Subject: small gel tank for teaching labs

Hello,

We supply school and university biology labs. We need a small horizontal gel electrophoresis tank with a lid, leads and a stand for casting the gels. Students use it to sort DNA by size, several runs a day. We expect to sell 5,000 sets a year.

The gel is 60 x 75 mm and up to 5 mm thick. It takes two rows of six samples, spaced 9 mm apart for multichannel pipettes. Each well must hold at least 40 µL, and each row needs at least 20 mm to run. A run may use at most 300 mL of TAE or TBE buffer, and the gel must lie 3 to 6 mm under it. Gel is poured at up to 60 °C. Casting must not need tape or leak, and one hand must be able to release the tray with 30 N at most. Gels are read on a UV light box without leaving the tray.

The power supply stands beside the tank. It gives up to 150 V DC from two 4 mm sockets, 19.05 mm apart. The buffer must be live only with the lid on. A 12 mm test finger must not pass the closed lid, and lifting the lid must cut the current before that finger can get in. A lid put on the wrong way round must not connect. Overfilling must not flood the contacts.

Students break electrodes, so these must change by hand, without tools, and fit only in their proper places.

With its lid on, the tank may cover 280 x 130 mm of bench, and the stand 170 x 100 mm. Both are rinsed with water and mild detergent and air-dried, never autoclaved. Some work in a cold room at 4 °C. RoHS applies.

We have an assembly room, a machine shop, printers and a laser cutter. Outside firms do sheet metal, castings, plastics, rubber, machining, plating, springs and cable work.

Regards,
Product manager, teaching equipment

---

## Fitting the gel into 300 mL

Six wells at 9 mm pitch fit across a 60 mm gel. With 1.2 mm between teeth, each tooth is 7.8 mm wide. The teeth stop 1 mm above the tray's floor, so a 5 mm gel has wells 4 mm deep and a 4 mm gel 3 mm. A 2 mm tooth gives 7.8 x 2 x 4 = 62 µL in the first and 7.8 x 2 x 3 = 47 µL in the second. A 1.5 mm tooth would give the 4 mm gel only 35 µL.

The tray stands on a platform 21.5 mm above the tank's underside. Its 3 mm floor and the gel bring the gel's top to 29.5 mm. Buffer at 34 mm covers it by 4.5 mm. The wells hold 111 mL and the space above the platform 191 mL. Taking off about 18 mL for the tray, 23 mL for the gel and 6 mL for electrodes and guides leaves about 255 mL.

Four side guides end at 34 mm and so mark the level. They also bar most of the current's way past the tray. Guides and end stops leave the tray 0.3 mm of play a side.

## Choices that shape the layout

| Question | Chosen | Alternative, and why it loses |
|---|---|---|
| Tank floor | Two wells and a platform | On a flat floor the tray stands in 12.5 mm of buffer, about 145 mL in all; 23 W would warm that by 2.3 K a minute, against 1.3 K here |
| Place of the contacts | Dry cups outside two corners | Over the wells, the same carrier's nut and soldered joint, 18 to 31 mm up, would lie below the 34 mm buffer level |
| Making the lid a switch | Lid sockets over upright tank pins | Jacks in the tank wall leave the cut to switches alone; here, taking the lid off parts both poles even if a switch sticks |
| Closing the tray's ends | Spring jaw | In a fixed slot, the tray's 1° ends give 0.27 mm of wedge over the gasket's height, against 0.8 mm of squeeze, so the foam is scrubbed at each loading |

## The lid breaks the circuit

Each 4 mm pin enters its socket by 11 mm. The pin's bowed spring leaves the bore after about 5.5 mm of lift. The sockets sit 4 mm inside 5.2 mm mouths, out of a finger's reach when the lid is off and the supply on.

A bare pin can still touch its socket up to 11 mm of lift. The lid's sides therefore hang 2 mm below the tops of the tank's dipped walls and 3.6 mm outside them. At 11 mm of level lift they stand 9 mm above the walls, a gap of √(9² + 3.6²) = 9.7 mm. Sides ending 1.5 mm above the walls would leave √(12.5² + 3.6²) = 13 mm, enough for a finger.

Two posts pass through the lid at unequal offsets. A reversed lid lands on them 11.5 mm too high, which leaves 0.5 mm between pins and sockets. Thumbs push on the same posts while fingers lift the lid's end tabs. The pull is estimated at 16 N.

Four vents, 7 mm wide, let out heat. In 1x TAE the current is estimated at 150 mA: 150 V x 0.15 A = 22.5 W, or about 23 W. That warms 255 mL by about 1.3 K a minute at first, before losses.

## Electrodes a student can change

Each electrode is a plastic carrier with its pin, wire and potted joint. It drops into a cup, and a web through a slit keeps it from turning. Two barbs on a 1.2 mm spring tab catch 0.8 mm under ledges in the cup, to keep the lid from pulling it out. A button standing 1.2 mm proud frees it. The red tab faces the tank's end and the black its side, so neither enters the other's cup.

The wire is platinum, which survives as an anode. About 0.2 m of 0.25 mm wire has 0.106 x 0.2 / 0.049 = 0.43 Ω, a loss of under 0.1 V.

The slits' sills lie at 42.5 mm and the long walls dip to 39 mm. An overfilled tank therefore spills over its sides and not into the cups.

## Sealing the tray without tape

Foam gaskets 3 mm thick are squeezed by 0.8 mm, or 27%. The soft foam needs about 30 kPa for that, on up to 242 mm² of tray end: 242 x 0.03 = 7.3 N. Two springs of 0.38 N/mm, compressed from 39 to 20.9 mm, give 13.7 N. With the jaw drawn back 5.5 mm they give 18 N, and the tray has 3.9 mm of free space. Friction of about 4 N leaves 9.7 N at the tray, about 2.4 N more than the foam needs, so it gives a little further. A firmer foam of 55 kPa would need 13.3 N, about 3.6 N more than is left, so the foam's specification must shut it out.

The jaw slides on two shoulder screws in bushes 21 mm long. The housing stops it when open. Without a tray, the screws' heads stop it.

## Materials and processes at 5,000 a year

| Pieces | Material and process | What it asks of the shape |
|---|---|---|
| Tank, lid | PC, injection moulded | 2.5 mm walls, draft, slides for the latch windows |
| Carriers | PC, injection moulded | Wire grooves open along the pull; a tool for each latch direction |
| Tray | UV-clear acrylic, injection moulded | Flat, flash-free sealing ends; PC would block the UV |
| Comb spines, blades | PC, injection moulded, bonded | A rebate to locate the blade |
| Stand base, jaw | ABS, injection moulded | Cored from below; slides for the bores |
| Caps | PP, injection moulded | Slotted snap fingers |
| Socket bodies | PA6-GF30, moulded over the sockets | Groove on the socket |
| Strain reliefs, plug body | TPU, moulded over the soldered leads | Flexing slots along the pull |
| Ring nuts | ABS, injection moulded | M10 x 1 on an unscrewing core |
| Pins, sockets | Brass C360, turned; contact pins gold over nickel, the rest nickel | Sections that suit bar stock |
| Jaw springs | Stainless steel 304, coiled | Closed ends |
| Gaskets | Soft silicone foam, die cut | One thickness |
| Potting | Polyurethane, poured | A closed well round the pin |

Bought parts are the feet, lead cable, platinum wire, PTFE sleeves, contact springs, M3 nuts and washers, threaded inserts and shoulder screws.

## Order of assembly

1. Snap the contact spring onto its pin, solder on the wire and sleeve it. Fit the pin in the carrier, tighten the nut, thread and tie the wire, and pot the joint.
2. Stick on the feet and push the carriers into their cups.
3. Mould the bodies over the sockets. Solder the leads to sockets and plug pins, then mould the strain reliefs and plug body over them. Snap the contact springs onto the plug pins.
4. Fasten the sockets in the lid with the ring nuts.
5. Stick on the gaskets. Set the jaw, with its inserts and springs, on the base. Drive the screws from the housing's end and snap in the caps.
6. Bond the comb blades to their spines.

## Check against the brief

| Target | Verdict |
|---|---|
| Gel 60 x 75 x 5 mm, two rows of six at 9 mm | Met: the tray is 60 x 75 mm inside and 21 mm deep; six wells span 5 x 9 + 7.8 = 52.8 mm |
| 40 µL wells | Met with a 5 mm gel: 62 µL, and with a 4 mm gel: 47 µL; missed with a 3 mm gel: 31 µL |
| 20 mm run | Met: 26 mm between rows |
| 300 mL; 3 to 6 mm cover | Met: about 255 mL; 4.5 mm over a 5 mm gel, 5.5 mm over a 4 mm one; a gel under 3.5 mm needs a lower fill |
| No leaks, 60 °C pour | To be tested: after friction the springs exceed the foam's need by about 2.4 N |
| Release with one hand, 30 N | To be tested: 18 N from the springs, about 22 N with friction |
| Read under UV in the tray | To be tested on the chosen acrylic grade |
| Fits the supply | Met: 4 mm pins at 19.05 mm, leads of 530 and 605 mm; the plug also fits turned round, so a plus sunk in both its faces marks the anode's pin; insulation at 150 V to be tested |
| Buffer live only with the lid on | Missed if the lid is lifted at one end, which can leave one pole connected; with the lid off, both are cut |
| Closed lid bars a 12 mm finger | Met: 7.1 mm vents |
| Current cut before a finger enters | Missed if the lid is tilted, which can leave a pole connected while a finger enters; lifted level, a pin can touch its socket up to 11 mm of lift, when the gap is 9.7 mm |
| Reversed lid does not connect | Missed if rocked: a level lid clears both pins by 0.5 mm, but a rocked one can touch one pole |
| Overfilling | Met: the spill edge is 3.5 mm below the sills |
| Electrodes change by hand, keyed | Met by geometry; button force and the barbs' hold against the lid's pull to be tested |
| Tank 280 x 130 mm | Met: 247 x 111 mm |
| Stand 170 x 100 mm | Met: 151 x 84 mm |
| Cleaning, 4 °C | To be tested |
| Several runs a day | Not shown: the buyer must say for how many years, then contacts, latches and foam must be cycled to match |
| RoHS | Not shown in full: the solder is lead-free and exemption 6(c) covers the brass's 3% lead, but suppliers must still declare the cable, plastics and other bought parts |

A lid lifted at one end can also leave one pole connected, so the instructions must say to switch the supply off first. The lid needs a sealed two-pole switch beside each socket, so that raising either end cuts both leads before a finger enters and a reversed lid stays dead. The plug's pins are bare and can show live metal when half withdrawn. They need sprung sleeves that follow them out. Strong alcohol can craze the PC and acrylic and must be ruled out for cleaning.

Still to be worked out are the switches' place, seals and wiring and the lift at which they open, and the sleeves' stroke, spring and fit against the supply's sockets. The model that follows has neither switches nor sleeves yet, and release waits until both are in it and tested, along with the foam and the comb blades. Ask the buyer whether gels under 4 mm need 40 µL too, and how many years a set must last.

design.py (build123d, millimetres) builds the pieces and their assembly, and ends with product, the parts list, where each made piece names the folder of its shop programs. Its other words: bodies: what moves as one, the first standing still; joins: how the copies of a body hold; joints: a tree, each at 0 in the pose drawn; after: joints that move first; holds_by: the pair that keeps a setting, or hand, or load; loose: taken away before the rest moves; flexible: thin and springy; stops: copies that meet at the end of a range; springs: their two ends; order: each copy with the way it comes from, and how far; show: about six seconds of the product at work; comes_out: pulls right out; beside: lies by the product; bends: pressed aside as the other moves; yearly: how many are made in a year; spec: the ratings, loads, sizes and flows of such a product; turn: leaves its place by turning; harnesses: wires and cables with their ends, holds and runs, cut to length; fills: oil, gas, sand, potting or vacuum in a vessel, not drawn. Part 1 of 2:

FILE: design.py
"""Mini horizontal gel electrophoresis tank with lid, leads and gel casting stand."""
from math import acos, degrees, radians, tan

from build123d import *


UP, DOWN = (Align.CENTER, Align.CENTER, Align.MIN), (Align.CENTER, Align.CENTER, Align.MAX)
WALL, DRAFT = 2.5, 1
SHUT_OFF_DRAFT = 3  # of the edges along which a mould's halves shut on each other
LEAN, SHUT_OFF = tan(radians(DRAFT)), tan(radians(SHUT_OFF_DRAFT))
INSIDE_R, ROOT_R = WALL / 2, 0.6  # inside corners, and roots where there is less room

# Tank; heights count from its underside
TANK_L, TANK_W, TANK_R, TANK_DRAFT, RIM = 180, 90, 3, 1.5, 45.5
TUNNEL_L, PLATFORM = 103, 21.5
WELL_R = 1  # round the wells' floors and the platform; it clears the electrodes' feet
DIP_L, DIP_Z = 145, 39
LOBE_X, LOBE_Y, LEDGE_X = 104.5, 40, 109
CUP_R, CUP_WALL, CUP_Z, CUP_TAPER = 12.5, 2, 11.5, 5
SLIT_W, SILL_Z = 3.9, 42.5  # the sill lies above the dips, so that buffer spills there and not into the cups
LOCATOR_R, LOCATOR_WALL, LOCATOR_H, LOCATOR_LEAD = 4.35, 2, 3.2, 1.3  # peg that holds and closes the carrier's tail
DRAIN_R, DRAIN_W = (4.6, 7), 6.5  # two openings in each cup's floor
FILL_Z = 34  # top of the tray's guides and highest level: 0.3 l of buffer alone, or 4.5 mm over a 5 mm gel in its tray
GUIDE_T, GUIDE_X, GUIDE_PLAY, GUIDE_LEAD, STOP_L, STOP_H = 1.6, 30, 0.3, 2.5, 5, 6  # side guides and end stops for the tray
PEG_YS, PEG_L, PEG_H = (15.5, 70.5), 3.5, 4.2
POST_D, POST_TOP = 7.5, 58.5
POSTS = [(-103, -13), (103, 18)]  # unequal offsets key the lid
FOOT_D, FOOT_H, FOOT_GRID = 8, 2, (164, 75)
CUPS = [Pos(-LOBE_X, -LOBE_Y), Pos(LOBE_X, LOBE_Y) * Rot(Z=180)]
PLAIN_CORNERS = [(-LOBE_X, LOBE_Y), (LOBE_X, -LOBE_Y)]

# Electrode carrier, about its pin's axis
FLANGE_R, FLANGE_T, SPIGOT_H = 11.5, 1.5, 2
HEAD_R, HEAD_BORE, HEAD_Z, HEAD_FLOOR = 7.5, 5.3, 26, 28
POCKET_Z, POCKET_FLOOR, POTTING_Z = 23.5, 2, 30.5  # hexagon pocket for the pin, and resin over the soldered joint
TAIL_R, TAIL_BORE, TAIL_Z = 5.7, 4.5, 14
WEB_T, ARM_T = 3.4, 4.2
ARM_TOP_X, ARM_LOW_X, JOG_Z = (16.4, 20.5), (19.4, 24), (25, 29)
BAR_X, BAR_T, BAR_L, BAR_Z, BAR_H = 21.4, 3, 81, 3, 8.5
NOTCHES, NOTCH_W, NOTCH_H = (13, 18, 68, 73), 2.5, 4.5
NICK_Z, NICK_H, NICK_DEPTH = 8, 1, 1.2
GROOVE, CHANNEL_X, ARM_GROOVE_X = 1.2, 6.1, (17.7, 20.5)  # floors of the wire's grooves in the head and down the arm's back
WIRE_D, SLEEVE_D, WIRE_BEND, WASHER_T, NUT_H = 0.25, 0.8, 0.5, 0.5, 2.4

# Electrode latch: a spring tab with a push button between two barbs
LATCHES = 0, 90  # red and black point different ways, so that each fits only its own cup
CATCH_Z, HOOK, CATCH_PLAY, BARB = 32, 5, 0.2, 0.8
TAB_X, TAB_T, TAB_W, TAB_Z, TAB_LEAN, FLAT_X = 9.3, 1.2, 4, 28.5, 0.15, 6.5
BARBS_W, BUTTON_TOP, LATCH_PLAY = 8.6, 35.5, 0.3

# 4 mm laboratory plug and socket
PIN_D, PIN_L, TIP_L, TIP_R, NECK_D, NECK_L = 3.9, 19, 2.2, 1.5, 3, 10.6
LANTERN_D, LANTERN_T = 4.3, 0.2
COLLAR_D, COLLAR_H, HEX_AF, HEX_H, STUD_D, STUD_L = 4.5, 3, 5.5, 4.5, 3, 6
SHANK_D, SHANK_L, KEY_DEPTH, KEY_W, KEY_BACK = 5, 12, 0.5, 2, 2  # the groove keys into the moulding
SOCKET_D, SOCKET_L, BORE_D, BORE_L, PILOT_D, ENGAGE = 6, 25, 4, 19, 3.8, 11
SOLDER_D, SOLDER_L = 1.6, 3
LEAD_D = 3.2
PIN_Z = POCKET_Z + HEX_H + COLLAR_H
WASHER_Z = POCKET_Z - POCKET_FLOOR - WASHER_T
SOCKET_Z = PIN_Z + PIN_L - ENGAGE

# Lid, from the underside of its top
LID_Z = RIM + FLANGE_T
LID_L, LID_W, LOBE_R = 225, 104, 15.5
SKIRT_H, SIDE_H, END_H, SKIRT_DRAFT = 19, 10, 4, 0.75  # the sides hang past the tank's dips, to keep fingers out until the pins part
SIDE_CUT, END_CUT = (140, 180), (36, 55)
GRIP_X, GRIP_W = 123.5, 55
VENT_L, VENT_W, VENT_PITCH = 107, 7, 16
BOSS_D, BOSS_H, BOSS_WALL = 23.5, 7.5, 2
POST_HOLE, POST_SLOT = 8.5, 6

# Socket body and strain relief, from the underside of the body's flange
BODY_Z = LID_Z + BOSS_H
BODY_D, BODY_FLANGE = 19.5, 1.5
RELIEF_STEPS = [(16, 9), (13.5, 11)]  # diameter, top
RELIEF_D, RELIEF_L, RELIEF_PITCH = (8.5, 6.2), 19, 2.5
THREAD_D, THREAD_P, THREAD_L, NOSE_D, NOSE_L, MOUTH_D = 10, 1, 7, 8.4, 19.5, 5.2
BODY_KEY_D, BODY_KEY_AF, BODY_KEY_H = 12, 10.4, 1.8  # two flats keep the body from turning in the lid
STEM_D, STEM_H, RIDGE_D, RIDGE_Z = 8.6, 8.7, 11, (4, 6)  # anchor of the strain relief
RING_D, RING_H = 18, 5
RING_AF, RING_HEX_H = 13, 3  # takes a socket spanner inside the lid's boss
RELIEF_TOP = RELIEF_STEPS[-1][1] + RELIEF_L
SOCKET_IN_BODY = SOCKET_Z - BODY_Z

# Twin plug, from the face where the pins leave it
PLUG_PITCH = 19.05
BARREL_D, BARREL_L, CONE_L = 8.5, 37, 6
BLOCK_AF, BLOCK_L, BRIDGE_T = 13, 20, 4.5
PLUG_RELIEF_L = 17
PLUG_L = BARREL_L + BLOCK_L + PLUG_RELIEF_L

# Tray and combs
GEL_W, GEL_L, TRAY_FLOOR, CHANNEL_R = 60, 75, 3, 0.6
TRAY_H = 24  # low enough to pass under the lid
WING_W, WING_T = 78, 3.5
FLARE_L, FLARE_LAND = 1.6, 0.5  # the channel's ends open out toward the top, where the mould's halves shut on each other
SEATS, SEAT_W, SEAT_H = (9.5, 37.5, 65.5), 3.9, 2
SPINE_T, SHELF_W, SHELF_T, SPINE_H, LAP = 3.5, 7, 2, 4.5, 7
SHOULDER_PLAY, SHOULDER_LEAD = 0.3, 1.5  # the spine's shoulders centre the comb between the tray's walls
COMB_TABS = [(-29.5, 16, 14.5), (0, 21, 18), (29.5, 16, 14.5)]  # middle, width, top
TEETH, TOOTH_PITCH, TOOTH_GAP, TOOTH_H, BLADE_T = 6, 9, 1.2, 11, 2
BLADE_W, BLADE_H = TEETH * TOOTH_PITCH - TOOTH_GAP, TRAY_H - TRAY_FLOOR - 1

# Casting stand, from its fixed end
BASE_L, BASE_W, BASE_H, BASE_R, DECK = 150, 84, 25, 5, 7.5
END_WALL = (3, 14.5)
HOUSING_X, RECESS_X, RECESS_W, SCOOP_W, SCOOP_DEPTH = 111.5, 132, 37, 34, 6
GASKET_W, GASKET_T, GASKET_H, SQUEEZE = 83, 3, 15.5, 0.8
JAW_T, JAW_WALL, JAW_LIFT, TONGUE_L, TONGUE_W = 12, 2, 0.2, 32, 33
FINGER_X, FINGER_A, FINGER_B = 17, 7, 13
ROD_PITCH, ROD_Z, CAP_D, CAP_T, CAP_SUNK = 56, 16, 14.5, 1.2, 0.5
PORT_D, CAP_SPIGOT, BEAD, CAP_GRIP, SPRING_ROOM = 12.4, 12.35, 0.35, 2.3, 11.2
RIBS, SEAT_X, BUSH_D, BUSH_END = (35, 55, 75, 95), 116.5, 8, 137.5
ROD_D, ROD_L, ROD_HEAD_D, ROD_HEAD_H, ROD_THREAD = 4, 35, 7, 3, 7  # shoulder screw 4 x 35, M3
UNDERCUT_D, UNDERCUT_L = 2.3, 1.5  # lets the rod's shoulder seat on its insert
ROD_KEY, ROD_KEY_DEPTH = 2, 1.8  # hexagon socket
SPRING_D, SPRING_WIRE, SPRING_COILS, SPRING_FREE = 10, 0.8, 12, 39
SPIGOT_D, SPIGOT_X, SPRING_SEAT, INSERT_D, INSERT_L = 7.8, 11, 1.8, 4, 6
FIXED_X = END_WALL[1] - DECK * LEAN
TRAY_X = FIXED_X + GASKET_T - SQUEEZE
JAW_X = TRAY_X + GEL_L + GASKET_T - SQUEEZE
JAW_Z = DECK + JAW_LIFT
SPRING_L = SEAT_X - JAW_X - SPRING_SEAT
JAW_OPEN = 5.5
JAW_SHUT = BUSH_END - (JAW_X + SPIGOT_X + ROD_L)
ROD_YS = (-ROD_PITCH / 2, ROD_PITCH / 2)


def trapezium(low, high, z0, z1):
    """Corners of a trapezium that is `low` wide at z0 and `high` wide at z1."""
    return (-low / 2, z0), (low / 2, z0), (high / 2, z1), (-high / 2, z1)


def corners(sketch, test):
    return [v for v in sketch.vertices() if test(v.X, abs(v.Y))]


def upright(part):
    """The faces of a prism that run along z."""
    return [f for f in part.faces() if abs(f.normal_at().Z) < 1e-6]


def level(shape, z):
    """The edges that lie flat at height z."""
    return shape.edges().filter_by(lambda e: all(abs((e @ t).Z - z) < 1e-3 for t in (0, 0.5, 1)))


def core(outline, height, wall):
    """The drafted room inside a shell that is open below, with its corners rounded by half the wall or more."""
    with BuildPart() as room:
        with BuildSketch():
            add(outline)
            offset(amount=-1.75 * wall)
            offset(amount=0.75 * wall)
        extrude(amount=height - wall, taper=DRAFT)
        fillet(level(room, height - wall), wall / 2)
    return room.part


def cup_bore(z):
    """A cup's inner radius at height z."""
    return CUP_R - CUP_WALL - (RIM - z) * tan(radians(CUP_TAPER))


def make_tank():
    floor = CUP_Z + CUP_WALL
    with BuildPart() as cup:
        Cone(cup_bore(CUP_Z) + CUP_WALL, CUP_R, RIM - CUP_Z, align=UP)
        fillet(cup.edges().group_by(Axis.Z)[0], 2.5)
    with BuildPart() as bore:
        Cone(cup_bore(floor), cup_bore(RIM), RIM - floor, align=UP)
        fillet(level(bore, 0), ROOT_R)
    with BuildPart() as locator:
        Cone(LOCATOR_R, LOCATOR_R - LOCATOR_H * LEAN, LOCATOR_H, align=UP)
        chamfer(locator.edges().group_by(Axis.Z)[-1], LOCATOR_LEAD)
    with BuildPart() as tank:
        with BuildSketch():
            RectangleRounded(TANK_L, TANK_W, TANK_R)
        extrude(amount=RIM)
        draft(upright(tank), Plane.XY, -TANK_DRAFT)
        with BuildSketch(Plane.XZ) as tunnel:
            Polygon(*trapezium(TUNNEL_L, TUNNEL_L - 1, 0, PLATFORM - WALL), align=None)
            fillet(tunnel.vertices().group_by(Axis.Y)[-1], 1)
        extrude(amount=TANK_W, both=True, mode=Mode.SUBTRACT)
        fillet(tank.edges().group_by(Axis.Z)[0], 1.5)
        # End ledges, and two cups, each tied to the wall by a neck
        with BuildSketch(Plane.XY.offset(RIM)):
            Rectangle(2 * LEDGE_X, 2 * LOBE_Y)
        extrude(amount=-WALL)
        fillet(level(tank, RIM - WALL).filter_by(Axis.Y).filter_by_position(Axis.X, -LOBE_X, LOBE_X), INSIDE_R)
        with BuildSketch(Plane.XY.offset(RIM)):
            with GridLocations(TANK_L + 6, 0, 2, 1):
                Rectangle(10, TANK_W + 1)
            with Locations(*PLAIN_CORNERS):
                Circle(CUP_R)
        extrude(amount=-WALL)
        with Locations(*CUPS), Locations((0, 0, CUP_Z)):
            add(cup.part)
        with BuildSketch(*[Plane(cup * Plane.YZ.offset(CUP_R).location) for cup in CUPS]):
            Polygon(*trapezium(SLIT_W + 2 * CUP_WALL - 0.3, SLIT_W + 2 * CUP_WALL, SILL_Z - CUP_WALL, RIM), align=None)
        extrude(amount=3, both=True)
        # Wells and platform
        with BuildPart(mode=Mode.SUBTRACT) as room:
            with BuildSketch(Plane.XY.offset(WALL)):
                RectangleRounded(TANK_L - 2 * WALL, TANK_W - 2 * WALL, 1.5)
            extrude(amount=RIM)
            draft(upright(room), Plane.XY, -TANK_DRAFT)
            with BuildSketch(Plane.XZ) as platform:
                Polygon(*trapezium(TUNNEL_L + 2 * WALL, TUNNEL_L + 2 * WALL - 1, 0, PLATFORM), align=None)
                fillet(platform.vertices().group_by(Axis.Y)[-1], 2)
            extrude(amount=TANK_W, both=True, mode=Mode.SUBTRACT)
            along_walls = [e for e in room.edges() if abs(e.center().Y) > 1 and WALL + 1 < e.center().Z < PLATFORM + 1]
            fillet(level(room, WALL) + along_walls, WELL_R)
        add(dip(), mode=Mode.SUBTRACT)
        # Side guides, which also bar the current's way past the tray, and end stops
        side, end, reach = GEL_W / 2 + WALL + GUIDE_PLAY, GEL_L / 2 + GUIDE_PLAY, TANK_W / 2 - 0.5
        with Locations((0, 0, PLATFORM)), Locations(Rot(), Rot(Z=180)):
            with Locations(*[Pos(x, side) * Rot(Z=90) for x in (-GUIDE_X, GUIDE_X)]):
                add(guide(reach - side, FILL_Z - PLATFORM))
            with Locations(*[(end, y) for y in (-(GEL_W + WALL) / 2, (GEL_W + WALL) / 2)]):
                add(guide(STOP_L, STOP_H))
        # Pegs on both sides of each electrode's bar
        with Locations(*CUPS), Locations(*[(BAR_X, y, WALL) for y in PEG_YS]), PolarLocations(BAR_T / 2 + GUIDE_PLAY, 2):
            add(guide(PEG_L, PEG_H))
        # Cup bores, with a slit for the web, drains, a window for the latch and a hollow peg for the tail
        with Locations(*CUPS):
            with Locations((0, 0, floor)):
                add(bore.part, mode=Mode.SUBTRACT)
            add(slit(SLIT_W, SILL_Z, 0.6, CUP_R - 5, CUP_R + 5), mode=Mode.SUBTRACT)
            add(drains(), mode=Mode.SUBTRACT)
        with Locations(*[cup * Rot(Z=turn) for cup, turn in zip(CUPS, LATCHES)]):
            add(window(), mode=Mode.SUBTRACT)
        with Locations(*CUPS), Locations((0, 0, floor)):
            add(locator.part)
        with BuildSketch(Plane.XY.offset(CUP_Z)):
            with Locations(*CUPS):
                Circle(LOCATOR_R - LOCATOR_WALL)
        extrude(amount=LOCATOR_H, taper=CUP_TAPER, mode=Mode.SUBTRACT)
        # Hollow posts
        with BuildSketch(Plane.XY.offset(RIM)):
            with Locations(*POSTS):
                Circle(POST_D / 2)
        extrude(amount=POST_TOP - RIM, taper=DRAFT)
        fillet(tank.edges().group_by(Axis.Z)[-1], 1)
        with BuildSketch(Plane.XY.offset(RIM - WALL)):
            with Locations(*POSTS):
                Circle(POST_D / 2 - 1.7)
        extrude(amount=POST_TOP - RIM, taper=DRAFT, mode=Mode.SUBTRACT)
        # Rings round the feet
        with BuildSketch():
            with GridLocations(*FOOT_GRID, 2, 2):
                Circle(FOOT_D / 2 + 1.4)
                Circle(FOOT_D / 2 + 0.3, mode=Mode.SUBTRACT)
        extrude(amount=-0.6)
    return tank.part


def guide(length, height):
    """A drafted rib along x, with a ramp that leads in to its guiding edge at x = 0."""
    with BuildPart() as rib:
        with BuildSketch():
            Rectangle(length, GUIDE_T, align=(Align.MIN, Align.CENTER))
        extrude(amount=height, taper=DRAFT)
        chamfer(rib.edges().group_by(Axis.Z)[-1].sort_by(Axis.X)[0], GUIDE_LEAD)
    return rib.part


def slit(width, sill, lead, x0, x1):
    """A drafted slit from x0 to x1, open at the rim, where it has a lead-in."""
    half = [(width / 2 - 0.05, sill), (width / 2, RIM - lead), (width / 2 + lead, RIM)]
    with BuildPart() as opening:
        with BuildSketch(Plane.YZ.offset(x0)):
            Polygon(*half, *[(-y, z) for y, z in reversed(half)], align=None)
        extrude(amount=x1 - x0)
    return opening.part


def drains():
    with BuildPart() as openings:
        with BuildSketch(Plane.XY.offset(CUP_Z)):
            Circle(DRAIN_R[1])
            Circle(DRAIN_R[0], mode=Mode.SUBTRACT)
            Rectangle(DRAIN_W, 2 * CUP_R, mode=Mode.INTERSECT)
        extrude(amount=CUP_WALL)
    return openings.part


def catch(x, drop=0):
    """A point of the catching face; it rises outward, so that a pull draws the barbs in."""
    return -x, CATCH_Z - drop + (x - TAB_X) * tan(radians(HOOK))


def window(outer=CUP_R + 1):
    """The opening in a cup's side: a slit for the button, and below it the two ledges for the barbs."""
    inner, sill = FLAT_X + 0.7, TAB_Z - 1
    with BuildPart() as opening:
        with BuildSketch(Plane.XZ):
            Polygon(catch(inner), catch(outer), (-outer, sill), (-inner, sill), align=None)
        extrude(amount=BARBS_W / 2 + LATCH_PLAY, both=True)
        add(slit(TAB_W + 2 * LATCH_PLAY, TAB_Z, 1, -outer, -inner))
    return opening.part


def dip():
    """The lowered stretch of the tank's long walls."""
    with BuildPart() as cut:
        with BuildSketch(Plane.XZ) as front:
            Polygon(*trapezium(DIP_L, DIP_L + 1, DIP_Z, RIM + 1), align=None)
            fillet(front.vertices().group_by(Axis.Y)[0], 1.5)
        extrude(amount=TANK_W, both=True)
    return cut.part


def arm_back():
    """The arm's edge toward the tank's end wall, from its foot upward; the mould parts along it."""
    low, high = JOG_Z[0] - 2, JOG_Z[0]
    return [(ARM_LOW_X[0], BAR_Z), (ARM_LOW_X[0] - (low - BAR_Z) * SHUT_OFF, low), (ARM_TOP_X[0] + (LID_Z - high) * SHUT_OFF, high), (ARM_TOP_X[0], LID_Z)]


def arm_front():
    """The arm's edge toward the platform, from its top downward."""
    return [(ARM_TOP_X[1], LID_Z), (ARM_TOP_X[1] + 0.3, JOG_Z[1] + 2), (ARM_LOW_X[1] - 0.3, JOG_Z[1] - 1), (ARM_LOW_X[1], BAR_Z)]


def tab_back(z, out=0):
    """A point of the spring tab's back, or `out` from it; the tab leans, as the mould parts along it."""
    return TAB_T - TAB_X + (z - CATCH_Z + CATCH_PLAY) * SHUT_OFF - out, z


def over_barbs():
    """The room above the barbs, open upward through the carrier's flange."""
    back, outer = TAB_X - TAB_T, CUP_R + 1
    with BuildPart() as room:
        with BuildSketch(Plane.XZ):
            Polygon(tab_back(catch(back, CATCH_PLAY)[1]), tab_back(LID_Z), (-outer - 1, LID_Z), catch(outer, CATCH_PLAY), align=None)
        extrude(amount=BARBS_W, both=True)
        with BuildSketch(Plane.YZ):
            Polygon(*trapezium(BARBS_W, BARBS_W + 2 * (LID_Z - TAB_Z - 1) * SHUT_OFF, TAB_Z + 1, LID_Z), align=None)
        extrude(amount=-2 * CUP_R, mode=Mode.INTERSECT)
    return room.part


def latch():
    """The spring tab, which hangs from the carrier's flange on its -x side."""
    back, r, root = TAB_X - TAB_T, cup_bore(CATCH_Z), RIM - SPIGOT_H
    edge = [(TAB_W / 2 - 1, TAB_Z), (TAB_W / 2 - 0.05, TAB_Z + 1.5), (TAB_W / 2, CATCH_Z), (TAB_W / 2 - TAB_LEAN, LID_Z)]
    with BuildPart() as barbs:
        with BuildSketch(Plane.XZ):
            Polygon((0, TAB_Z), (r - 0.4, TAB_Z), (r, CATCH_Z - 1), (r, CATCH_Z), (0, CATCH_Z), align=None)
        revolve()
        with Locations((BARB - back, 0, TAB_Z)):
            Box(CUP_R, BARBS_W, CUP_R, align=(Align.MAX, Align.CENTER, Align.MIN), mode=Mode.INTERSECT)
    with BuildPart() as tab:
        with BuildSketch(Plane.XZ):
            Polygon((-back, TAB_Z), tab_back(catch(back, CATCH_PLAY)[1]), tab_back(root - 0.4), tab_back(root, -0.4), tab_back(LID_Z, -0.4),
                    tab_back(LID_Z, TAB_T), tab_back(BUTTON_TOP, TAB_T), (0.05 - CUP_R, BUTTON_TOP - 1.5), (-CUP_R, CATCH_Z),
                    (0.05 - CUP_R, TAB_Z + 1), (1 - CUP_R, TAB_Z), align=None)
        extrude(amount=TAB_W, both=True)
        with BuildSketch(Plane.YZ):
            Polygon(*edge, *[(-y, z) for y, z in reversed(edge)], align=None)
        extrude(amount=-2 * CUP_R, mode=Mode.INTERSECT)
        add(Pos(-BARB, 0) * barbs.part - over_barbs())
    return tab.part


def arm_groove():
    """The wire's way through the web and down the arm's back, drafted from below."""
    with BuildPart() as groove:
        for z, floor, depth, width in ((LID_Z - GROOVE, ARM_GROOVE_X[0], 1.7, 1), (BAR_Z, ARM_GROOVE_X[1], 5, 1.8)):
            with BuildSketch(Plane.XY.offset(z)):
                with Locations((floor, 0)):
                    Rectangle(depth, width, align=(Align.MAX, Align.CENTER))
        loft()
    return groove.part


def nicks(back=ARM_TOP_X[0]):
    """Where the wire turns out of the arm, and round the bar's end."""
    with BuildPart() as cuts:
        with Locations((back, 0, NICK_Z)):
            Box(ARM_LOW_X[0] + NICK_DEPTH - back, ARM_T + 0.5, NICK_H, align=(Align.MIN, Align.CENTER, Align.MIN))
        with Locations((back, BAR_L - NICK_DEPTH, NICK_Z)):
            Box(BAR_X + BAR_T - back, 2 * NICK_DEPTH, NICK_H, align=Align.MIN)
    return cuts.part


def wire_channel(top=LID_Z):
    """The wire's groove up the wall of the head's bore."""
    with BuildPart() as channel:
        with BuildSketch(Plane.XY.offset(HEAD_FLOOR)):
            with Locations((CHANNEL_X, 0)):
                Rectangle(2, 1, align=(Align.MAX, Align.CENTER))
        extrude(amount=top - HEAD_FLOOR, taper=-0.6)
    return channel.part


def head_bore(z):
    return HEAD_BORE - (LID_Z - z) * LEAN


def make_carrier(turn):
    """The electrode carrier, with its latch turned about the pin by `turn`."""
    spigot_r, spigot_z, under = cup_bore(RIM) - 0.25, RIM - SPIGOT_H, POCKET_Z - POCKET_FLOOR
    web = [(WEB_T / 2 - 0.7, SILL_Z + 0.3), (WEB_T / 2, SILL_Z + 1.2), (WEB_T / 2, LID_Z)]
    with BuildPart() as carrier:
        # Head, with lead-ins at its mouth, its spigot and its tail
        with BuildSketch(Plane.XZ):
            Polygon((HEAD_BORE + 0.6, LID_Z), (head_bore(LID_Z - 0.6), LID_Z - 0.6), (head_bore(HEAD_FLOOR), HEAD_FLOOR),
                    (STUD_D / 2 + 0.1, HEAD_FLOOR), (STUD_D / 2 + 0.1, under), (TAIL_BORE - 0.1, under), (TAIL_BORE + 0.05, TAIL_Z + 0.5),
                    (TAIL_BORE + 0.55, TAIL_Z), (TAIL_R - 0.1, TAIL_Z), (TAIL_R + 0.05, HEAD_Z), (HEAD_R - 0.3, HEAD_Z), (HEAD_R, spigot_z),
                    (spigot_r - 1, spigot_z), (spigot_r, spigot_z + 1), (spigot_r, RIM), (FLANGE_R, RIM), (FLANGE_R, LID_Z), align=None)
        revolve()
        with BuildSketch(Plane.XY.offset(POCKET_Z)):
            RegularPolygon(HEX_AF / 2 + 0.05, 6, major_radius=False)
        extrude(amount=HEAD_FLOOR - POCKET_Z, taper=-DRAFT, mode=Mode.SUBTRACT)
        # Latch, with a flat behind it
        with BuildSketch(Plane(Rot(Z=turn) * Plane.XZ.location)):
            Polygon((-TAB_X, HEAD_Z), (0.2 - FLAT_X, HEAD_Z), (-FLAT_X, spigot_z), (-TAB_X, spigot_z), align=None)
        extrude(amount=HEAD_R, both=True, mode=Mode.SUBTRACT)
        with Locations(Rot(Z=turn)):
            add(over_barbs(), mode=Mode.SUBTRACT)
            add(latch())
        # Web and arm
        with BuildSketch(Plane.YZ.offset(HEAD_R - 1)):
            Polygon(*web, *[(-y, z) for y, z in reversed(web)], align=None)
        extrude(amount=ARM_TOP_X[0] - HEAD_R + 1.5)
        with BuildPart():
            with BuildSketch(Plane.XZ):
                Polygon(*arm_back(), *arm_front(), align=None)
            extrude(amount=ARM_T, both=True)
            with BuildSketch(Plane.YZ):
                Polygon(*trapezium(ARM_T + 0.1, WEB_T + 0.05, BAR_Z, LID_Z), align=None)
            extrude(amount=2 * BAR_X, mode=Mode.INTERSECT)
        # Bar with its lug
        with BuildSketch(Plane.XY.offset(BAR_Z)):
            with Locations((BAR_X, BAR_L / 2)):
                Rectangle(BAR_T, BAR_L)
        extrude(amount=BAR_H, taper=DRAFT)
        with Locations((BAR_X, NOTCHES[0], BAR_Z + BAR_H)):
            Box(BAR_T - 0.5, 4, 2, align=UP)
        # The wire's way
        with Locations((0, 0, LID_Z - GROOVE)):
            Box(ARM_GROOVE_X[0], GROOVE, GROOVE, align=(Align.MIN, Align.CENTER, Align.MIN), mode=Mode.SUBTRACT)
        add([wire_channel(), arm_groove(), nicks(), wire_notches()], mode=Mode.SUBTRACT)
    return carrier.part


def wire_notches():
    with BuildPart() as notches:
        with BuildSketch(Plane.XY.offset(BAR_Z)):
            with Locations(*[(BAR_X, y) for y in NOTCHES]):
                Rectangle(2 * BAR_T, NOTCH_W)
        extrude(amount=NOTCH_H, taper=SHUT_OFF_DRAFT)
    return notches.part


def down_arm(z):
    """The wire's place in the arm's groove at height z."""
    top, foot = ARM_GROOVE_X
    return foot + (top - foot) * (z - BAR_Z) / (LID_Z - GROOVE - BAR_Z) - SLEEVE_D / 2 - 0.05, 0, z


def sleeve_path():
    """From the potting up the head's channel, along the web and down the arm."""
    x, z = CHANNEL_X - SLEEVE_D / 2, LID_Z - GROOVE + SLEEVE_D / 2 + 0.1
    return [(x, 0, POTTING_Z), (x, 0, z), down_arm(z), down_arm(NICK_Z + NICK_H + 1)]


def make_electrode_wire():
    rise, *over, _ = sleeve_path()
    coil_r, coil_z, pitch = COLLAR_D / 2 + 0.6 * WIRE_D, POCKET_Z + HEX_H + WIRE_D, 1.2 * WIRE_D
    front, back, top = BAR_X + BAR_T / 2 + 0.2, BAR_X - BAR_T / 2 - 0.2, BAR_Z + BAR_H + WIRE_D
    z, nick, end = BAR_Z + NOTCH_H - 0.2, NICK_Z + NICK_H / 2, BAR_L - NICK_DEPTH + WIRE_D
    # Drawn taut under the roofs of the outer notches, round the bar's end and once round the bar
    weave = [(back, NOTCHES[0] - 0.8, z), (front, NOTCHES[0] + 0.8, z), (front, NOTCHES[-1] - 0.8, z), (back, NOTCHES[-1] + 0.8, z),
             (back, end, nick), (front, end, nick)]
    y = end - 3
    tie = [(front, y, nick), (front, y, top), (back - 0.3, y, top), (back - 0.3, y, z - 1.5)]
    with BuildPart() as wire:
        with BuildLine() as path:
            # Two turns, soldered round the pin's collar
            coil = Helix(pitch, 2 * pitch, coil_r, (0, 0, coil_z), mode=Mode.PRIVATE).rotate(Axis.Z, -degrees(acos(coil_r / rise[0])))
            add(coil)
            foot = coil @ 1 - (coil % 1) * ((coil @ 1).Y / (coil % 1).Y)
            FilletPolyline(coil @ 1, foot, *over, down_arm(nick), *weave, *tie, radius=WIRE_BEND)
        with BuildSketch(Plane(coil @ 0, z_dir=coil % 0)):
            Circle(WIRE_D / 2)
        sweep(path=path.wire())
    return wire.part


def make_wire_sleeve():
    with BuildPart() as sleeve:
        with BuildLine() as path:
            FilletPolyline(*sleeve_path(), radius=WIRE_BEND)
        with BuildSketch(Plane(sleeve_path()[0])):
            Circle(SLEEVE_D / 2)
            Circle(WIRE_D / 2 + 0.025, mode=Mode.SUBTRACT)
        sweep(path=path.wire())
    return sleeve.part


def make_potting():
    joint_r, joint_z = COLLAR_D / 2 + 2 * WIRE_D, POCKET_Z + HEX_H + 1.3
    with BuildPart() as potting:
        with BuildSketch(Plane.XZ):
            Polygon((joint_r, HEAD_FLOOR), (head_bore(HEAD_FLOOR), HEAD_FLOOR), (head_bore(POTTING_Z), POTTING_Z), (COLLAR_D / 2, POTTING_Z),
                    (COLLAR_D / 2, joint_z + 0.5), (joint_r, joint_z), align=None)
        revolve()
        add(wire_channel(POTTING_Z))
        with Locations((0, 0, PIN_Z)):
            add(make_contact_pin(), mode=Mode.SUBTRACT)
        add(make_electrode_wire(), mode=Mode.SUBTRACT)
    return potting.part


def pin_outline(tail):
    """Half section of a 4 mm plug pin, with `tail` behind its shoulder."""
    r, neck, top = PIN_D / 2, NECK_D / 2, PIN_L - TIP_L
    with BuildSketch() as half:
        Polygon((0, PIN_L), *tail, (r, 0), (r, top - NECK_L), (neck, top - NECK_L), (neck, top), (r, top), (r, PIN_L), align=None)
        fillet(half.vertices().group_by(Axis.Y)[-1].sort_by(Axis.X)[-1], TIP_R)
    return half.sketch


def make_contact_pin():
    stud, seat = STUD_D / 2, -COLLAR_H - HEX_H
    end = seat - STUD_L
    with BuildPart() as pin:
        with BuildSketch(Plane.XZ):
            add(pin_outline([(0, end), (stud - 0.4, end), (stud, end + 0.4), (stud, -COLLAR_H), (COLLAR_D / 2, -COLLAR_H), (COLLAR_D / 2, 0)]))
        revolve()
        with BuildSketch(Plane.XY.offset(seat)):
            RegularPolygon(HEX_AF / 2, 6, major_radius=False)
        extrude(amount=HEX_H)
    return pin.part


def make_plug_pin():
    r, key = SHANK_D / 2, KEY_BACK - SHANK_L
    with BuildPart() as pin:
        with BuildSketch(Plane.XZ):
            add(pin_outline([(0, -SHANK_L), (r, -SHANK_L), (r, 0)]))
            with Locations((r, key)):
                Rectangle(KEY_DEPTH, KEY_W, align=(Align.MAX, Align.MIN), mode=Mode.SUBTRACT)
        revolve()
        with Locations((0, 0, -SHANK_L)):
            Cylinder(SOLDER_D / 2, SOLDER_L, align=UP, mode=Mode.SUBTRACT)
    return pin.part


def make_lantern_spring():
    r, length, band = NECK_D / 2 + 0.02, NECK_L - 0.4, 1.2
    with BuildPart() as lantern:
        with BuildSketch(Plane.XZ):
            with BuildLine():
                for a, belly in ((r, LANTERN_D / 2 - LANTERN_T), (r + LANTERN_T, LANTERN_D / 2)):
                    Line((a, 0), (a, band))
                    ThreePointArc((a, band), (belly, length / 2), (a, length - band))
                    Line((a, length - band), (a, length))
                for z in (0, length):
                    Line((r, z), (r + LANTERN_T, z))
            make_face()
        revolve()
        # Six leaves, and the open seam of the rolled strip
        with PolarLocations(PIN_D / 2, 6), Locations((0, 0, length / 2)):
            Box(1.5, 0.7, length - 2 * band - 0.4, mode=Mode.SUBTRACT)
        with Locations((PIN_D / 2, 0, 0)):
            Box(1.5, 0.7, length, align=UP, mode=Mode.SUBTRACT)
    return Pos(0, 0, PIN_L - TIP_L - NECK_L + 0.2) * lantern.part


def make_socket():
    r, bore, pilot = SOCKET_D / 2, BORE_D / 2, PILOT_D / 2
    with BuildPart() as socket:
        with BuildSketch(Plane.XZ):
            Polygon((bore + 0.5, 0), (r, 0), (r, SOCKET_L), (0, SOCKET_L), (0, BORE_L + 1 + 0.6 * pilot), (pilot, BORE_L + 1),
                    (pilot, BORE_L), (bore, BORE_L), (bore, 0.5), align=None)
            with Locations((r, SOCKET_L - KEY_BACK)):
                Rectangle(KEY_DEPTH, KEY_W, align=(Align.MAX, Align.MAX), mode=Mode.SUBTRACT)
        revolve()
        with Locations((0, 0, SOCKET_L)):
            Cylinder(SOLDER_D / 2, SOLDER_L, align=DOWN, mode=Mode.SUBTRACT)
    return socket.part


def relief_slots(first, way):
    """Four pairs of flexing slots about z, each pair turned a quarter from the last; drafted along y."""
    with BuildPart() as slots:
        for k in range(4):
            z = first + way * k * RELIEF_PITCH
            with BuildSketch(Plane.YZ):
                with Locations((0, z)):
                    for turn in (90, -90):
                        Polygon(*trapezium(0.9, 1.1, 0, 5), align=None, rotation=turn)
            extrude(amount=5, both=True)
            with Locations((0, 0, z)):
                Box(2, 12, 2, rotation=(0, 0, 90 * k), mode=Mode.SUBTRACT)
    return slots.part


def lead_end(length):
    """A lead along z, with its stripped end below z = 0."""
    with BuildPart() as lead:
        Cylinder(LEAD_D / 2, length, align=UP)
        Cylinder(SOLDER_D / 2, SOLDER_L, align=DOWN)
    return lead.part


def socket_hollow():
    """The body's mouth and the bores of the socket, which stay free of plastic."""
    with BuildPart() as hollow:
        with Locations((0, 0, -NOSE_L)):
            Cylinder(MOUTH_D / 2, NOSE_L + SOCKET_IN_BODY + 1, align=UP)
        with Locations((0, 0, SOCKET_IN_BODY)):
            Cylinder(BORE_D / 2 + 0.2, SOCKET_L, align=UP)
    return hollow.part


def make_socket_body():
    nose, thread, key, stem, ridge = NOSE_D / 2, THREAD_D / 2, BODY_KEY_D / 2, STEM_D / 2, RIDGE_D / 2
    with BuildPart() as body:
        with BuildSketch(Plane.XZ) as half:
            Polygon((0, -NOSE_L), (nose - 0.5, -NOSE_L + 0.1), (nose, -NOSE_L + 1), (nose, -THREAD_L - 0.1), (thread, -THREAD_L),
                    (thread, -BODY_KEY_H - 0.05), (key, -BODY_KEY_H), (key, 0), (BODY_D / 2, 0.04), (BODY_D / 2, BODY_FLANGE - 0.1),
                    (stem, BODY_FLANGE), (stem, RIDGE_Z[0]), (ridge, RIDGE_Z[0] + 0.05), (ridge, RIDGE_Z[1] - 0.05), (stem, RIDGE_Z[1]),
                    (stem - 0.3, STEM_H), (0, STEM_H + 0.1), align=None)
            fillet(half.vertices().group_by(Axis.X)[-1].sort_by(Axis.Y)[-1], 0.7)
        revolve()
        with GridLocations(0, BODY_KEY_AF + 2, 1, 2):
            Box(BODY_KEY_D, 2, THREAD_L, align=DOWN, mode=Mode.SUBTRACT)
        add([Pos(0, 0, SOCKET_IN_BODY) * make_socket(), socket_hollow()], mode=Mode.SUBTRACT)
    return body.part


def relief_insert():
    """The socket in its body, with the lead soldered on."""
    lead = Pos(0, 0, SOCKET_L) * lead_end(RELIEF_TOP - SOCKET_IN_BODY - SOCKET_L)
    return make_socket_body() + Pos(0, 0, SOCKET_IN_BODY) * (make_socket() + lead)


def make_strain_relief():
    steps, z = [], BODY_FLANGE / 2
    for d, top in RELIEF_STEPS:
        steps += [(d / 2, z), (d / 2, top - 0.1)]
        z = top
    with BuildPart() as relief:
        with BuildSketch(Plane.XZ) as half:
            Polygon((0, BODY_FLANGE / 2), *steps, (RELIEF_D[0] / 2, z), (RELIEF_D[1] / 2, RELIEF_TOP - 0.1), (0, RELIEF_TOP), align=None)
            fillet([v for v in half.vertices() if (v.X, round(v.Y + 0.1, 1)) in [(d / 2, top) for d, top in RELIEF_STEPS]], 0.7)
        revolve()
        add([relief_slots(z + 6, 1), relief_insert(), socket_hollow()], mode=Mode.SUBTRACT)
    return relief.part


def make_ring_nut():
    """Its ring stands on z = 0 and bears on the lid."""
    with BuildPart() as nut:
        with BuildSketch():
            Circle(RING_D / 2)
        extrude(amount=RING_H - RING_HEX_H, taper=DRAFT)
        with BuildSketch(Plane.XY.offset(RING_H - RING_HEX_H)):
            RegularPolygon(RING_AF / 2, 6, major_radius=False)
        extrude(amount=RING_HEX_H, taper=DRAFT / 2)
        Hole(THREAD_D / 2)
    return nut.part


def lid_outline():
    with BuildSketch() as outline:
        Rectangle(LID_L, 2 * LOBE_Y)
        Rectangle(2 * LOBE_X, LID_W)
        with GridLocations(2 * LOBE_X, 2 * LOBE_Y, 2, 2):
            Circle(LOBE_R)
        fillet(corners(outline, lambda x, y: abs(abs(x) - LID_L / 2) < 0.01 or abs(y - LID_W / 2) < 0.01), 2)
    return outline.sketch


def make_lid():
    with BuildPart() as lid:
        # Skirt, cut away along the sides and under the grips
        with BuildSketch():
            add(lid_outline())
            offset(amount=-WALL, mode=Mode.SUBTRACT)
        extrude(amount=-SKIRT_H)
        draft(upright(lid), Plane.XY, -SKIRT_DRAFT)
        for plane, (high, low), depth in ((Plane.XZ, SIDE_CUT, SIDE_H), (Plane.YZ, END_CUT, END_H)):
            with BuildSketch(plane):
                Polygon(*trapezium(low, high, -SKIRT_H, -depth), align=None)
            extrude(amount=LID_L, both=True, mode=Mode.SUBTRACT)
        # Top with its two grips
        with BuildSketch():
            add(lid_outline())
            Polygon(*trapezium(GRIP_W + 22, GRIP_W, LID_L / 2, GRIP_X), align=None, rotation=90)
            Polygon(*trapezium(GRIP_W + 22, GRIP_W, LID_L / 2, GRIP_X), align=None, rotation=-90)
        extrude(amount=WALL)
        fillet(lid.edges().group_by(Axis.Z)[-1], 1.5)
        fillet(lid.faces().filter_by_position(Axis.Z, -0.01, 0.01).sort_by(SortBy.AREA)[-1].edges(), INSIDE_R)
        # Vents and post holes
        with BuildSketch():
            with GridLocations(0, VENT_PITCH, 1, 4):
                SlotOverall(VENT_L, VENT_W)
            with Locations((POSTS[0][0], POSTS[0][1] + POST_SLOT / 2)):
                SlotCenterToCenter(POST_SLOT, POST_HOLE, rotation=90)
            with Locations(POSTS[1]):
                Circle(POST_HOLE / 2)
        extrude(amount=WALL, taper=-DRAFT, mode=Mode.SUBTRACT)
        # Hollow bosses for the sockets
        with BuildSketch():
            with Locations(*CUPS):
                Circle(BOSS_D / 2)
        extrude(amount=BOSS_H, taper=DRAFT)
        fillet(lid.edges().group_by(Axis.Z)[-1], 0.8)
        with BuildSketch():
            with Locations(*CUPS):
                Circle(BOSS_D / 2 - BOSS_WALL)
        extrude(amount=BOSS_H - BOSS_WALL, taper=DRAFT, mode=Mode.SUBTRACT)
        fillet(level(lid, BOSS_H - BOSS_WALL), 0.5)  # clears the ring nut
        with BuildSketch(Plane.XY.offset(BOSS_H - BOSS_WALL)):
            with Locations(*CUPS):
                Circle(BODY_KEY_D / 2 + 0.1)
                Rectangle(BOSS_D, BODY_KEY_AF + 0.2, mode=Mode.INTERSECT)
        extrude(amount=BOSS_WALL, taper=-DRAFT, mode=Mode.SUBTRACT)
        # Pips that land on the plain ledge corners
        with Locations(*PLAIN_CORNERS), Locations((0, 0, -FLANGE_T)):
            Cylinder(1.5, FLANGE_T, align=UP)
    return lid.part


def plug_inserts():
    """Both pins with their leads, as they lie in the plug body."""
    one = make_plug_pin() + Pos(0, 0, -SHANK_L) * Rot(X=180) * lead_end(PLUG_L - SHANK_L)
    return [place * one for place in GridLocations(PLUG_PITCH, 0, 2, 1)]


def make_plug_body():
    front, rear, big = -BARREL_L, -BARREL_L - BLOCK_L, BLOCK_AF * 0.6
    with BuildPart() as side:
        with BuildSketch() as hexagon:
            RegularPolygon(BLOCK_AF / 2, 6, major_radius=False)
            fillet(hexagon.vertices(), 2)
        extrude(amount=-PLUG_L)
        with BuildSketch(Plane.XZ):
            Polygon((0, 0), (0, -PLUG_L), (RELIEF_D[1] / 2, -PLUG_L + 0.1), (RELIEF_D[0] / 2, rear), (big - 2, rear + 0.2), (big, rear + 2),
                    (big, front - 2), (big - 2, front - 0.2), (BARREL_D / 2, front), (BARREL_D / 2, -CONE_L), (SHANK_D / 2 + 0.8, -0.1), align=None)
        revolve(mode=Mode.INTERSECT)
        add(relief_slots(rear - 4.5, -1), mode=Mode.SUBTRACT)
    with BuildPart() as plug:
        with GridLocations(PLUG_PITCH, 0, 2, 1):
            add(side.part)
        with Locations((0, 0, (front + rear) / 2)):
            Box(PLUG_PITCH - BARREL_D, BRIDGE_T, BLOCK_L - 2)
        # A plus, sunk in both faces, marks the anode's pin
        with Locations(*[(-PLUG_PITCH / 2, y, (front + rear) / 2) for y in (-BLOCK_AF / 2, BLOCK_AF / 2)]):
            Box(4, 1, 1, mode=Mode.SUBTRACT)
            Box(1, 1, 4, mode=Mode.SUBTRACT)
        add(plug_inserts(), mode=Mode.SUBTRACT)
    return plug.part


def housing_outline():
    with BuildSketch() as outline:
        with Locations((HOUSING_X, 0)):
            Rectangle(BASE_L - HOUSING_X, BASE_W, align=(Align.MIN, Align.CENTER))
            Rectangle(2 * (RECESS_X - HOUSING_X), RECESS_W, mode=Mode.SUBTRACT)
        fillet(corners(outline, lambda x, y: x == BASE_L), BASE_R)
        fillet(corners(outline, lambda x, y: x == RECESS_X), 13)
        fillet(corners(outline, lambda x, y: x == HOUSING_X), 3)
        scoop_r = (SCOOP_W ** 2 / 4 + SCOOP_DEPTH ** 2) / (2 * SCOOP_DEPTH)
        with Locations((BASE_L - SCOOP_DEPTH + scoop_r, 0)):
            Circle(scoop_r, mode=Mode.SUBTRACT)
        fillet(corners(outline, lambda x, y: abs(y - SCOOP_W / 2) < 0.01 and x > RECESS_X), 4)
    return outline.sketch


def spring_arches():
    """Openings for the springs in the housing's front wall, open downward; their sides and fronts lean for the mould."""
    crown = ROD_Z + SPRING_ROOM / 2
    with BuildPart() as arches:
        with BuildSketch(Plane.YZ.offset(HOUSING_X + WALL + 1.5)):
            with Locations(*[(y, ROD_Z) for y in ROD_YS]):
                Circle(SPRING_ROOM / 2)
                Polygon(*trapezium(SPRING_ROOM + 2 * ROD_Z * SHUT_OFF, SPRING_ROOM, -ROD_Z, 0), align=None)
        extrude(amount=-3 * WALL)
        split(bisect_by=Plane((HOUSING_X + 0.2, 0, crown), z_dir=(1, 0, -SHUT_OFF)))
    return arches.part


def rod_bores():
    with BuildPart() as bores:
        with Locations(*[Plane.YZ * Pos(y, ROD_Z, SEAT_X) for y in ROD_YS]):
            Cone(ROD_D / 2 + 0.1, ROD_D / 2 + 0.3, BUSH_END - SEAT_X, align=UP)
    return bores.part


def rib(tip, root, height):
    """The section of a rib that hangs from a ceiling at `height`, rounded at its root."""
    with BuildSketch() as section:
        Polygon(*trapezium(tip, root, 0, height), align=None)
        with Locations((0, height)):
            Rectangle(root + 3 * ROOT_R, ROOT_R, align=(Align.CENTER, Align.MIN))
        fillet(corners(section, lambda x, y: y > 0 and abs(x) < root / 2 + 0.01), ROOT_R)
    return section.sketch


def make_stand_base():
    with BuildSketch() as deck:
        RectangleRounded(BASE_L, BASE_W, BASE_R, align=(Align.MIN, Align.CENTER))
    with BuildSketch() as end_wall:
        with Locations((END_WALL[0], 0)):
            Rectangle(END_WALL[1] - END_WALL[0], BASE_W, align=(Align.MIN, Align.CENTER))
        fillet(end_wall.vertices().group_by(Axis.X)[0], 3)
    rods = [(y, ROD_Z) for y in ROD_YS]
    levels = (deck.sketch, DECK), (end_wall.sketch, BASE_H - 0.5), (housing_outline(), BASE_H)
    with BuildPart() as base:
        # End wall and housing rise from the deck with rounded roots, which run out at its edge
        Box(3 * BASE_L, 2 * BASE_W, DECK, align=UP)
        for outline, top in levels[1:]:
            extrude(outline, top, taper=DRAFT)
        fillet(level(base, DECK).filter_by_position(Axis.X, 1, BASE_L), ROOT_R)
        extrude(deck.sketch, BASE_H, taper=DRAFT, mode=Mode.INTERSECT)
        fillet(base.edges().filter_by_position(Axis.Z, BASE_H - 1, BASE_H), 0.6)
        # Cored from below, with ribs under the deck, a seat wall for the springs and a pad over each bush
        with BuildPart(mode=Mode.SUBTRACT):
            for outline, top in levels:
                add(core(outline, top, WALL))
            # The corner stays square over each port, for the cap's bead
            with BuildSketch():
                with Locations(*[(BASE_L - WALL, y) for y in ROD_YS]):
                    Rectangle(WALL, BUSH_D, align=(Align.MAX, Align.CENTER))
            extrude(amount=BASE_H - WALL, taper=DRAFT)
            with BuildSketch(Plane.XZ):
                with Locations(*[(x, 0) for x in RIBS]):
                    add(rib(1.3, 1.5, DECK - WALL))
                with Locations((SEAT_X + 1.05, 0)):
                    add(rib(1.7, 2.1, BASE_H - WALL))
            extrude(amount=BASE_W, both=True, mode=Mode.SUBTRACT)
            with BuildSketch(Plane.YZ.offset(SEAT_X + 1)):
                with Locations(*rods):
                    Rectangle(BUSH_D + 0.2, BASE_H, align=(Align.CENTER, Align.MIN))
            extrude(amount=BUSH_END - SEAT_X - 1, mode=Mode.SUBTRACT)
        add(spring_arches(), mode=Mode.SUBTRACT)
        # Cap ports and rod bushes
        with Locations(*[Plane.YZ * Pos(y, z, BASE_L - CAP_SUNK) for y, z in rods]):
            Cylinder(CAP_D / 2 + 0.3, CAP_SUNK, align=UP, mode=Mode.SUBTRACT)
            Cone(PORT_D / 2 - 0.3, PORT_D / 2, BASE_L - CAP_SUNK - SEAT_X - 1.8, align=DOWN, mode=Mode.SUBTRACT)
        with BuildSketch(Plane.YZ.offset(SEAT_X + 1)):
            with Locations(*rods):
                Circle(BUSH_D / 2)
        extrude(amount=BUSH_END - SEAT_X - 1, taper=DRAFT)
        add(rod_bores(), mode=Mode.SUBTRACT)
    return base.part


def oval(grow, height):
    """The jaw's finger hole, larger by `grow`."""
    with BuildPart() as hole:
        for z in (0, height):
            with BuildSketch(Plane.XY.offset(z)):
                with Locations((FINGER_X, 0)):
                    Ellipse(FINGER_A + grow + z * LEAN, FINGER_B + grow + z * LEAN)
        loft()
    return hole.part


def spring_pockets(length):
    """The jaw's two drafted pockets, from the springs' seats along x."""
    r = SPRING_ROOM / 2 - 0.15
    with BuildPart() as pockets:
        with Locations(*[Plane.YZ * Pos(y, ROD_Z - JAW_Z, SPRING_SEAT) for y in ROD_YS]):
            Cone(r, r + length * LEAN, length, align=UP)
    return pockets.part

def make_jaw():
    height, rods = BASE_H - JAW_Z, [(y, ROD_Z - JAW_Z) for y in ROD_YS]
    with BuildSketch() as outline:
        Rectangle(JAW_T, BASE_W - 0.3, align=(Align.MIN, Align.CENTER))
        Rectangle(TONGUE_L, TONGUE_W, align=(Align.MIN, Align.CENTER))
        fillet(corners(outline, lambda x, y: x == TONGUE_L), 11.5)
        fillet(corners(outline, lambda x, y: x == JAW_T), 4)
    with BuildPart() as tube:
        add(oval(JAW_WALL - 0.2, height))
        with Locations((FINGER_X, 0, height - JAW_WALL)):
            Box(TONGUE_L, BASE_W, JAW_WALL, align=UP)
        fillet(level(tube, height - JAW_WALL).filter_by(GeomType.LINE, reverse=True), JAW_WALL / 2)
    with BuildPart() as jaw:
        extrude(outline.sketch, height, taper=DRAFT)
        fillet(jaw.edges().group_by(Axis.Z)[-1], 0.6)
        # Cored from below, round the finger hole's tube, its two webs, and a pad over each spring
        with BuildPart(mode=Mode.SUBTRACT):
            add(core(outline.sketch, height, JAW_WALL))
            add(tube.part, mode=Mode.SUBTRACT)
            with BuildSketch(Plane.XZ):
                with Locations((FINGER_X + 0.5, 0)):
                    add(rib(7.5, 8, height - JAW_WALL))
            extrude(amount=TONGUE_W, both=True, mode=Mode.SUBTRACT)
            with BuildSketch(Plane.YZ):
                with Locations(*rods):
                    Polygon(*trapezium(SPIGOT_D + 0.2, SPIGOT_D + 0.6, 0, height), align=None)
            extrude(amount=JAW_T, mode=Mode.SUBTRACT)
        add(oval(0, height), mode=Mode.SUBTRACT)
        # Spring pockets, each with a spigot that takes the rod's insert
        add(spring_pockets(JAW_T), mode=Mode.SUBTRACT)
        with BuildSketch(Plane.YZ.offset(SPRING_SEAT)):
            with Locations(*rods):
                Circle(SPIGOT_D / 2)
        extrude(amount=SPIGOT_X - SPRING_SEAT, taper=DRAFT)
        with BuildSketch(Plane.YZ.offset(SPIGOT_X)):
            with Locations(*rods):
                Circle(INSERT_D / 2)
        extrude(amount=-INSERT_L - 2.5, mode=Mode.SUBTRACT)
    return jaw.part


def make_guide_rod():
    with BuildPart() as rod:
        with BuildSketch(Plane.XZ):
            Polygon((0, -ROD_THREAD), (STUD_D / 2, -ROD_THREAD), (STUD_D / 2, -UNDERCUT_L), (UNDERCUT_D / 2, -UNDERCUT_L),
                    (UNDERCUT_D / 2, 0), (ROD_D / 2, 0), (ROD_D / 2, ROD_L), (ROD_HEAD_D / 2, ROD_L),
                    (ROD_HEAD_D / 2, ROD_L + ROD_HEAD_H), (0, ROD_L + ROD_HEAD_H), align=None)
        revolve()
        with BuildSketch(Plane.XY.offset(ROD_L + ROD_HEAD_H)):
            RegularPolygon(ROD_KEY / 2, 6, major_radius=False)
        extrude(amount=-ROD_KEY_DEPTH, mode=Mode.SUBTRACT)
    return rod.part


def make_spring():
    with BuildPart() as spring:
        Cylinder(SPRING_D / 2, SPRING_L, align=UP)
        Hole(SPRING_D / 2 - SPRING_WIRE)
    return spring.part


def make_cap():
    r, tip = CAP_SPIGOT / 2, -CAP_GRIP - 2
    with BuildPart() as cap:
        # The bead's sloping back draws the flange down behind the port's edge
        with BuildSketch(Plane.XZ) as half:
            Polygon((0, 0), (r - 0.75, 0), (r - 0.7, tip), (r - 0.1, tip), (r + BEAD, -CAP_GRIP - 0.7), (r + BEAD, -CAP_GRIP - 0.4), (r, -CAP_GRIP),
                    (r, 0), (CAP_D / 2, 0), (CAP_D / 2, CAP_T), (0, CAP_T), align=None)
            fillet(half.vertices().group_by(Axis.Y)[-1].sort_by(Axis.X)[-1], 0.4)
        revolve()
        # Six snap fingers
        with BuildSketch():
            with PolarLocations(r, 6):
                Rectangle(3, 2.5)
        extrude(amount=tip, taper=-DRAFT, mode=Mode.SUBTRACT)
    return cap.part


def make_gasket():
    with BuildPart() as gasket:
        with BuildSketch():
            RectangleRounded(GASKET_H, GASKET_W, 0.5, align=(Align.MIN, Align.CENTER))
        extrude(amount=GASKET_T)
    return gasket.part


def tray_channel():
    """The tray's inside, seen from its end."""
    with BuildSketch() as channel:
        Polygon(*trapezium(GEL_W, GEL_W + 2 * LEAN * (TRAY_H - TRAY_FLOOR), TRAY_FLOOR, TRAY_H), align=None)
        fillet(channel.vertices().group_by(Axis.Y)[0], CHANNEL_R)
    return channel.sketch


def tray_mouths():
    """The channel's two flared ends, and their way on out of the tray."""
    low, high = TRAY_FLOOR + CHANNEL_R, TRAY_H + FLARE_L
    with BuildPart() as mouth:
        with BuildSketch(Plane.YZ.offset(GEL_L / 2 - FLARE_LAND)) as section:
            Polygon(*trapezium(GEL_W, GEL_W + 2 * SHUT_OFF * (high - low), low, high), align=None)
        extrude(amount=GEL_L / 2)
        extrude(section.sketch, -FLARE_L, taper=30)
        mirror(about=Plane.YZ)
    return mouth.part


def comb_seats():
    with BuildPart() as seats:
        with BuildSketch(Plane.XZ):
            with Locations(*[(x - GEL_L / 2, 0) for x in SEATS]):
                Polygon(*trapezium(SEAT_W - 2 * LEAN * SEAT_H, SEAT_W, TRAY_H - SEAT_H, TRAY_H), align=None)
        extrude(amount=WING_W, both=True)
    return seats.part


def make_tray():
    with BuildPart() as tray:
        with BuildSketch(Plane.YZ):
            Polygon(*trapezium(GEL_W + 2 * WALL, GEL_W + 2 * WALL + 2 * LEAN * TRAY_H, 0, TRAY_H), align=None)
            Polygon(*trapezium(WING_W - 2 * LEAN * WING_T, WING_W, TRAY_H - WING_T, TRAY_H), align=None)
            add(tray_channel(), mode=Mode.SUBTRACT)
        extrude(amount=GEL_L, both=True)
        with BuildSketch(Plane.XZ):
            Polygon(*trapezium(GEL_L, GEL_L + 2 * LEAN * TRAY_H, 0, TRAY_H), align=None)
        extrude(amount=WING_W, both=True, mode=Mode.INTERSECT)
        add([comb_seats(), tray_mouths()], mode=Mode.SUBTRACT)
    return tray.part
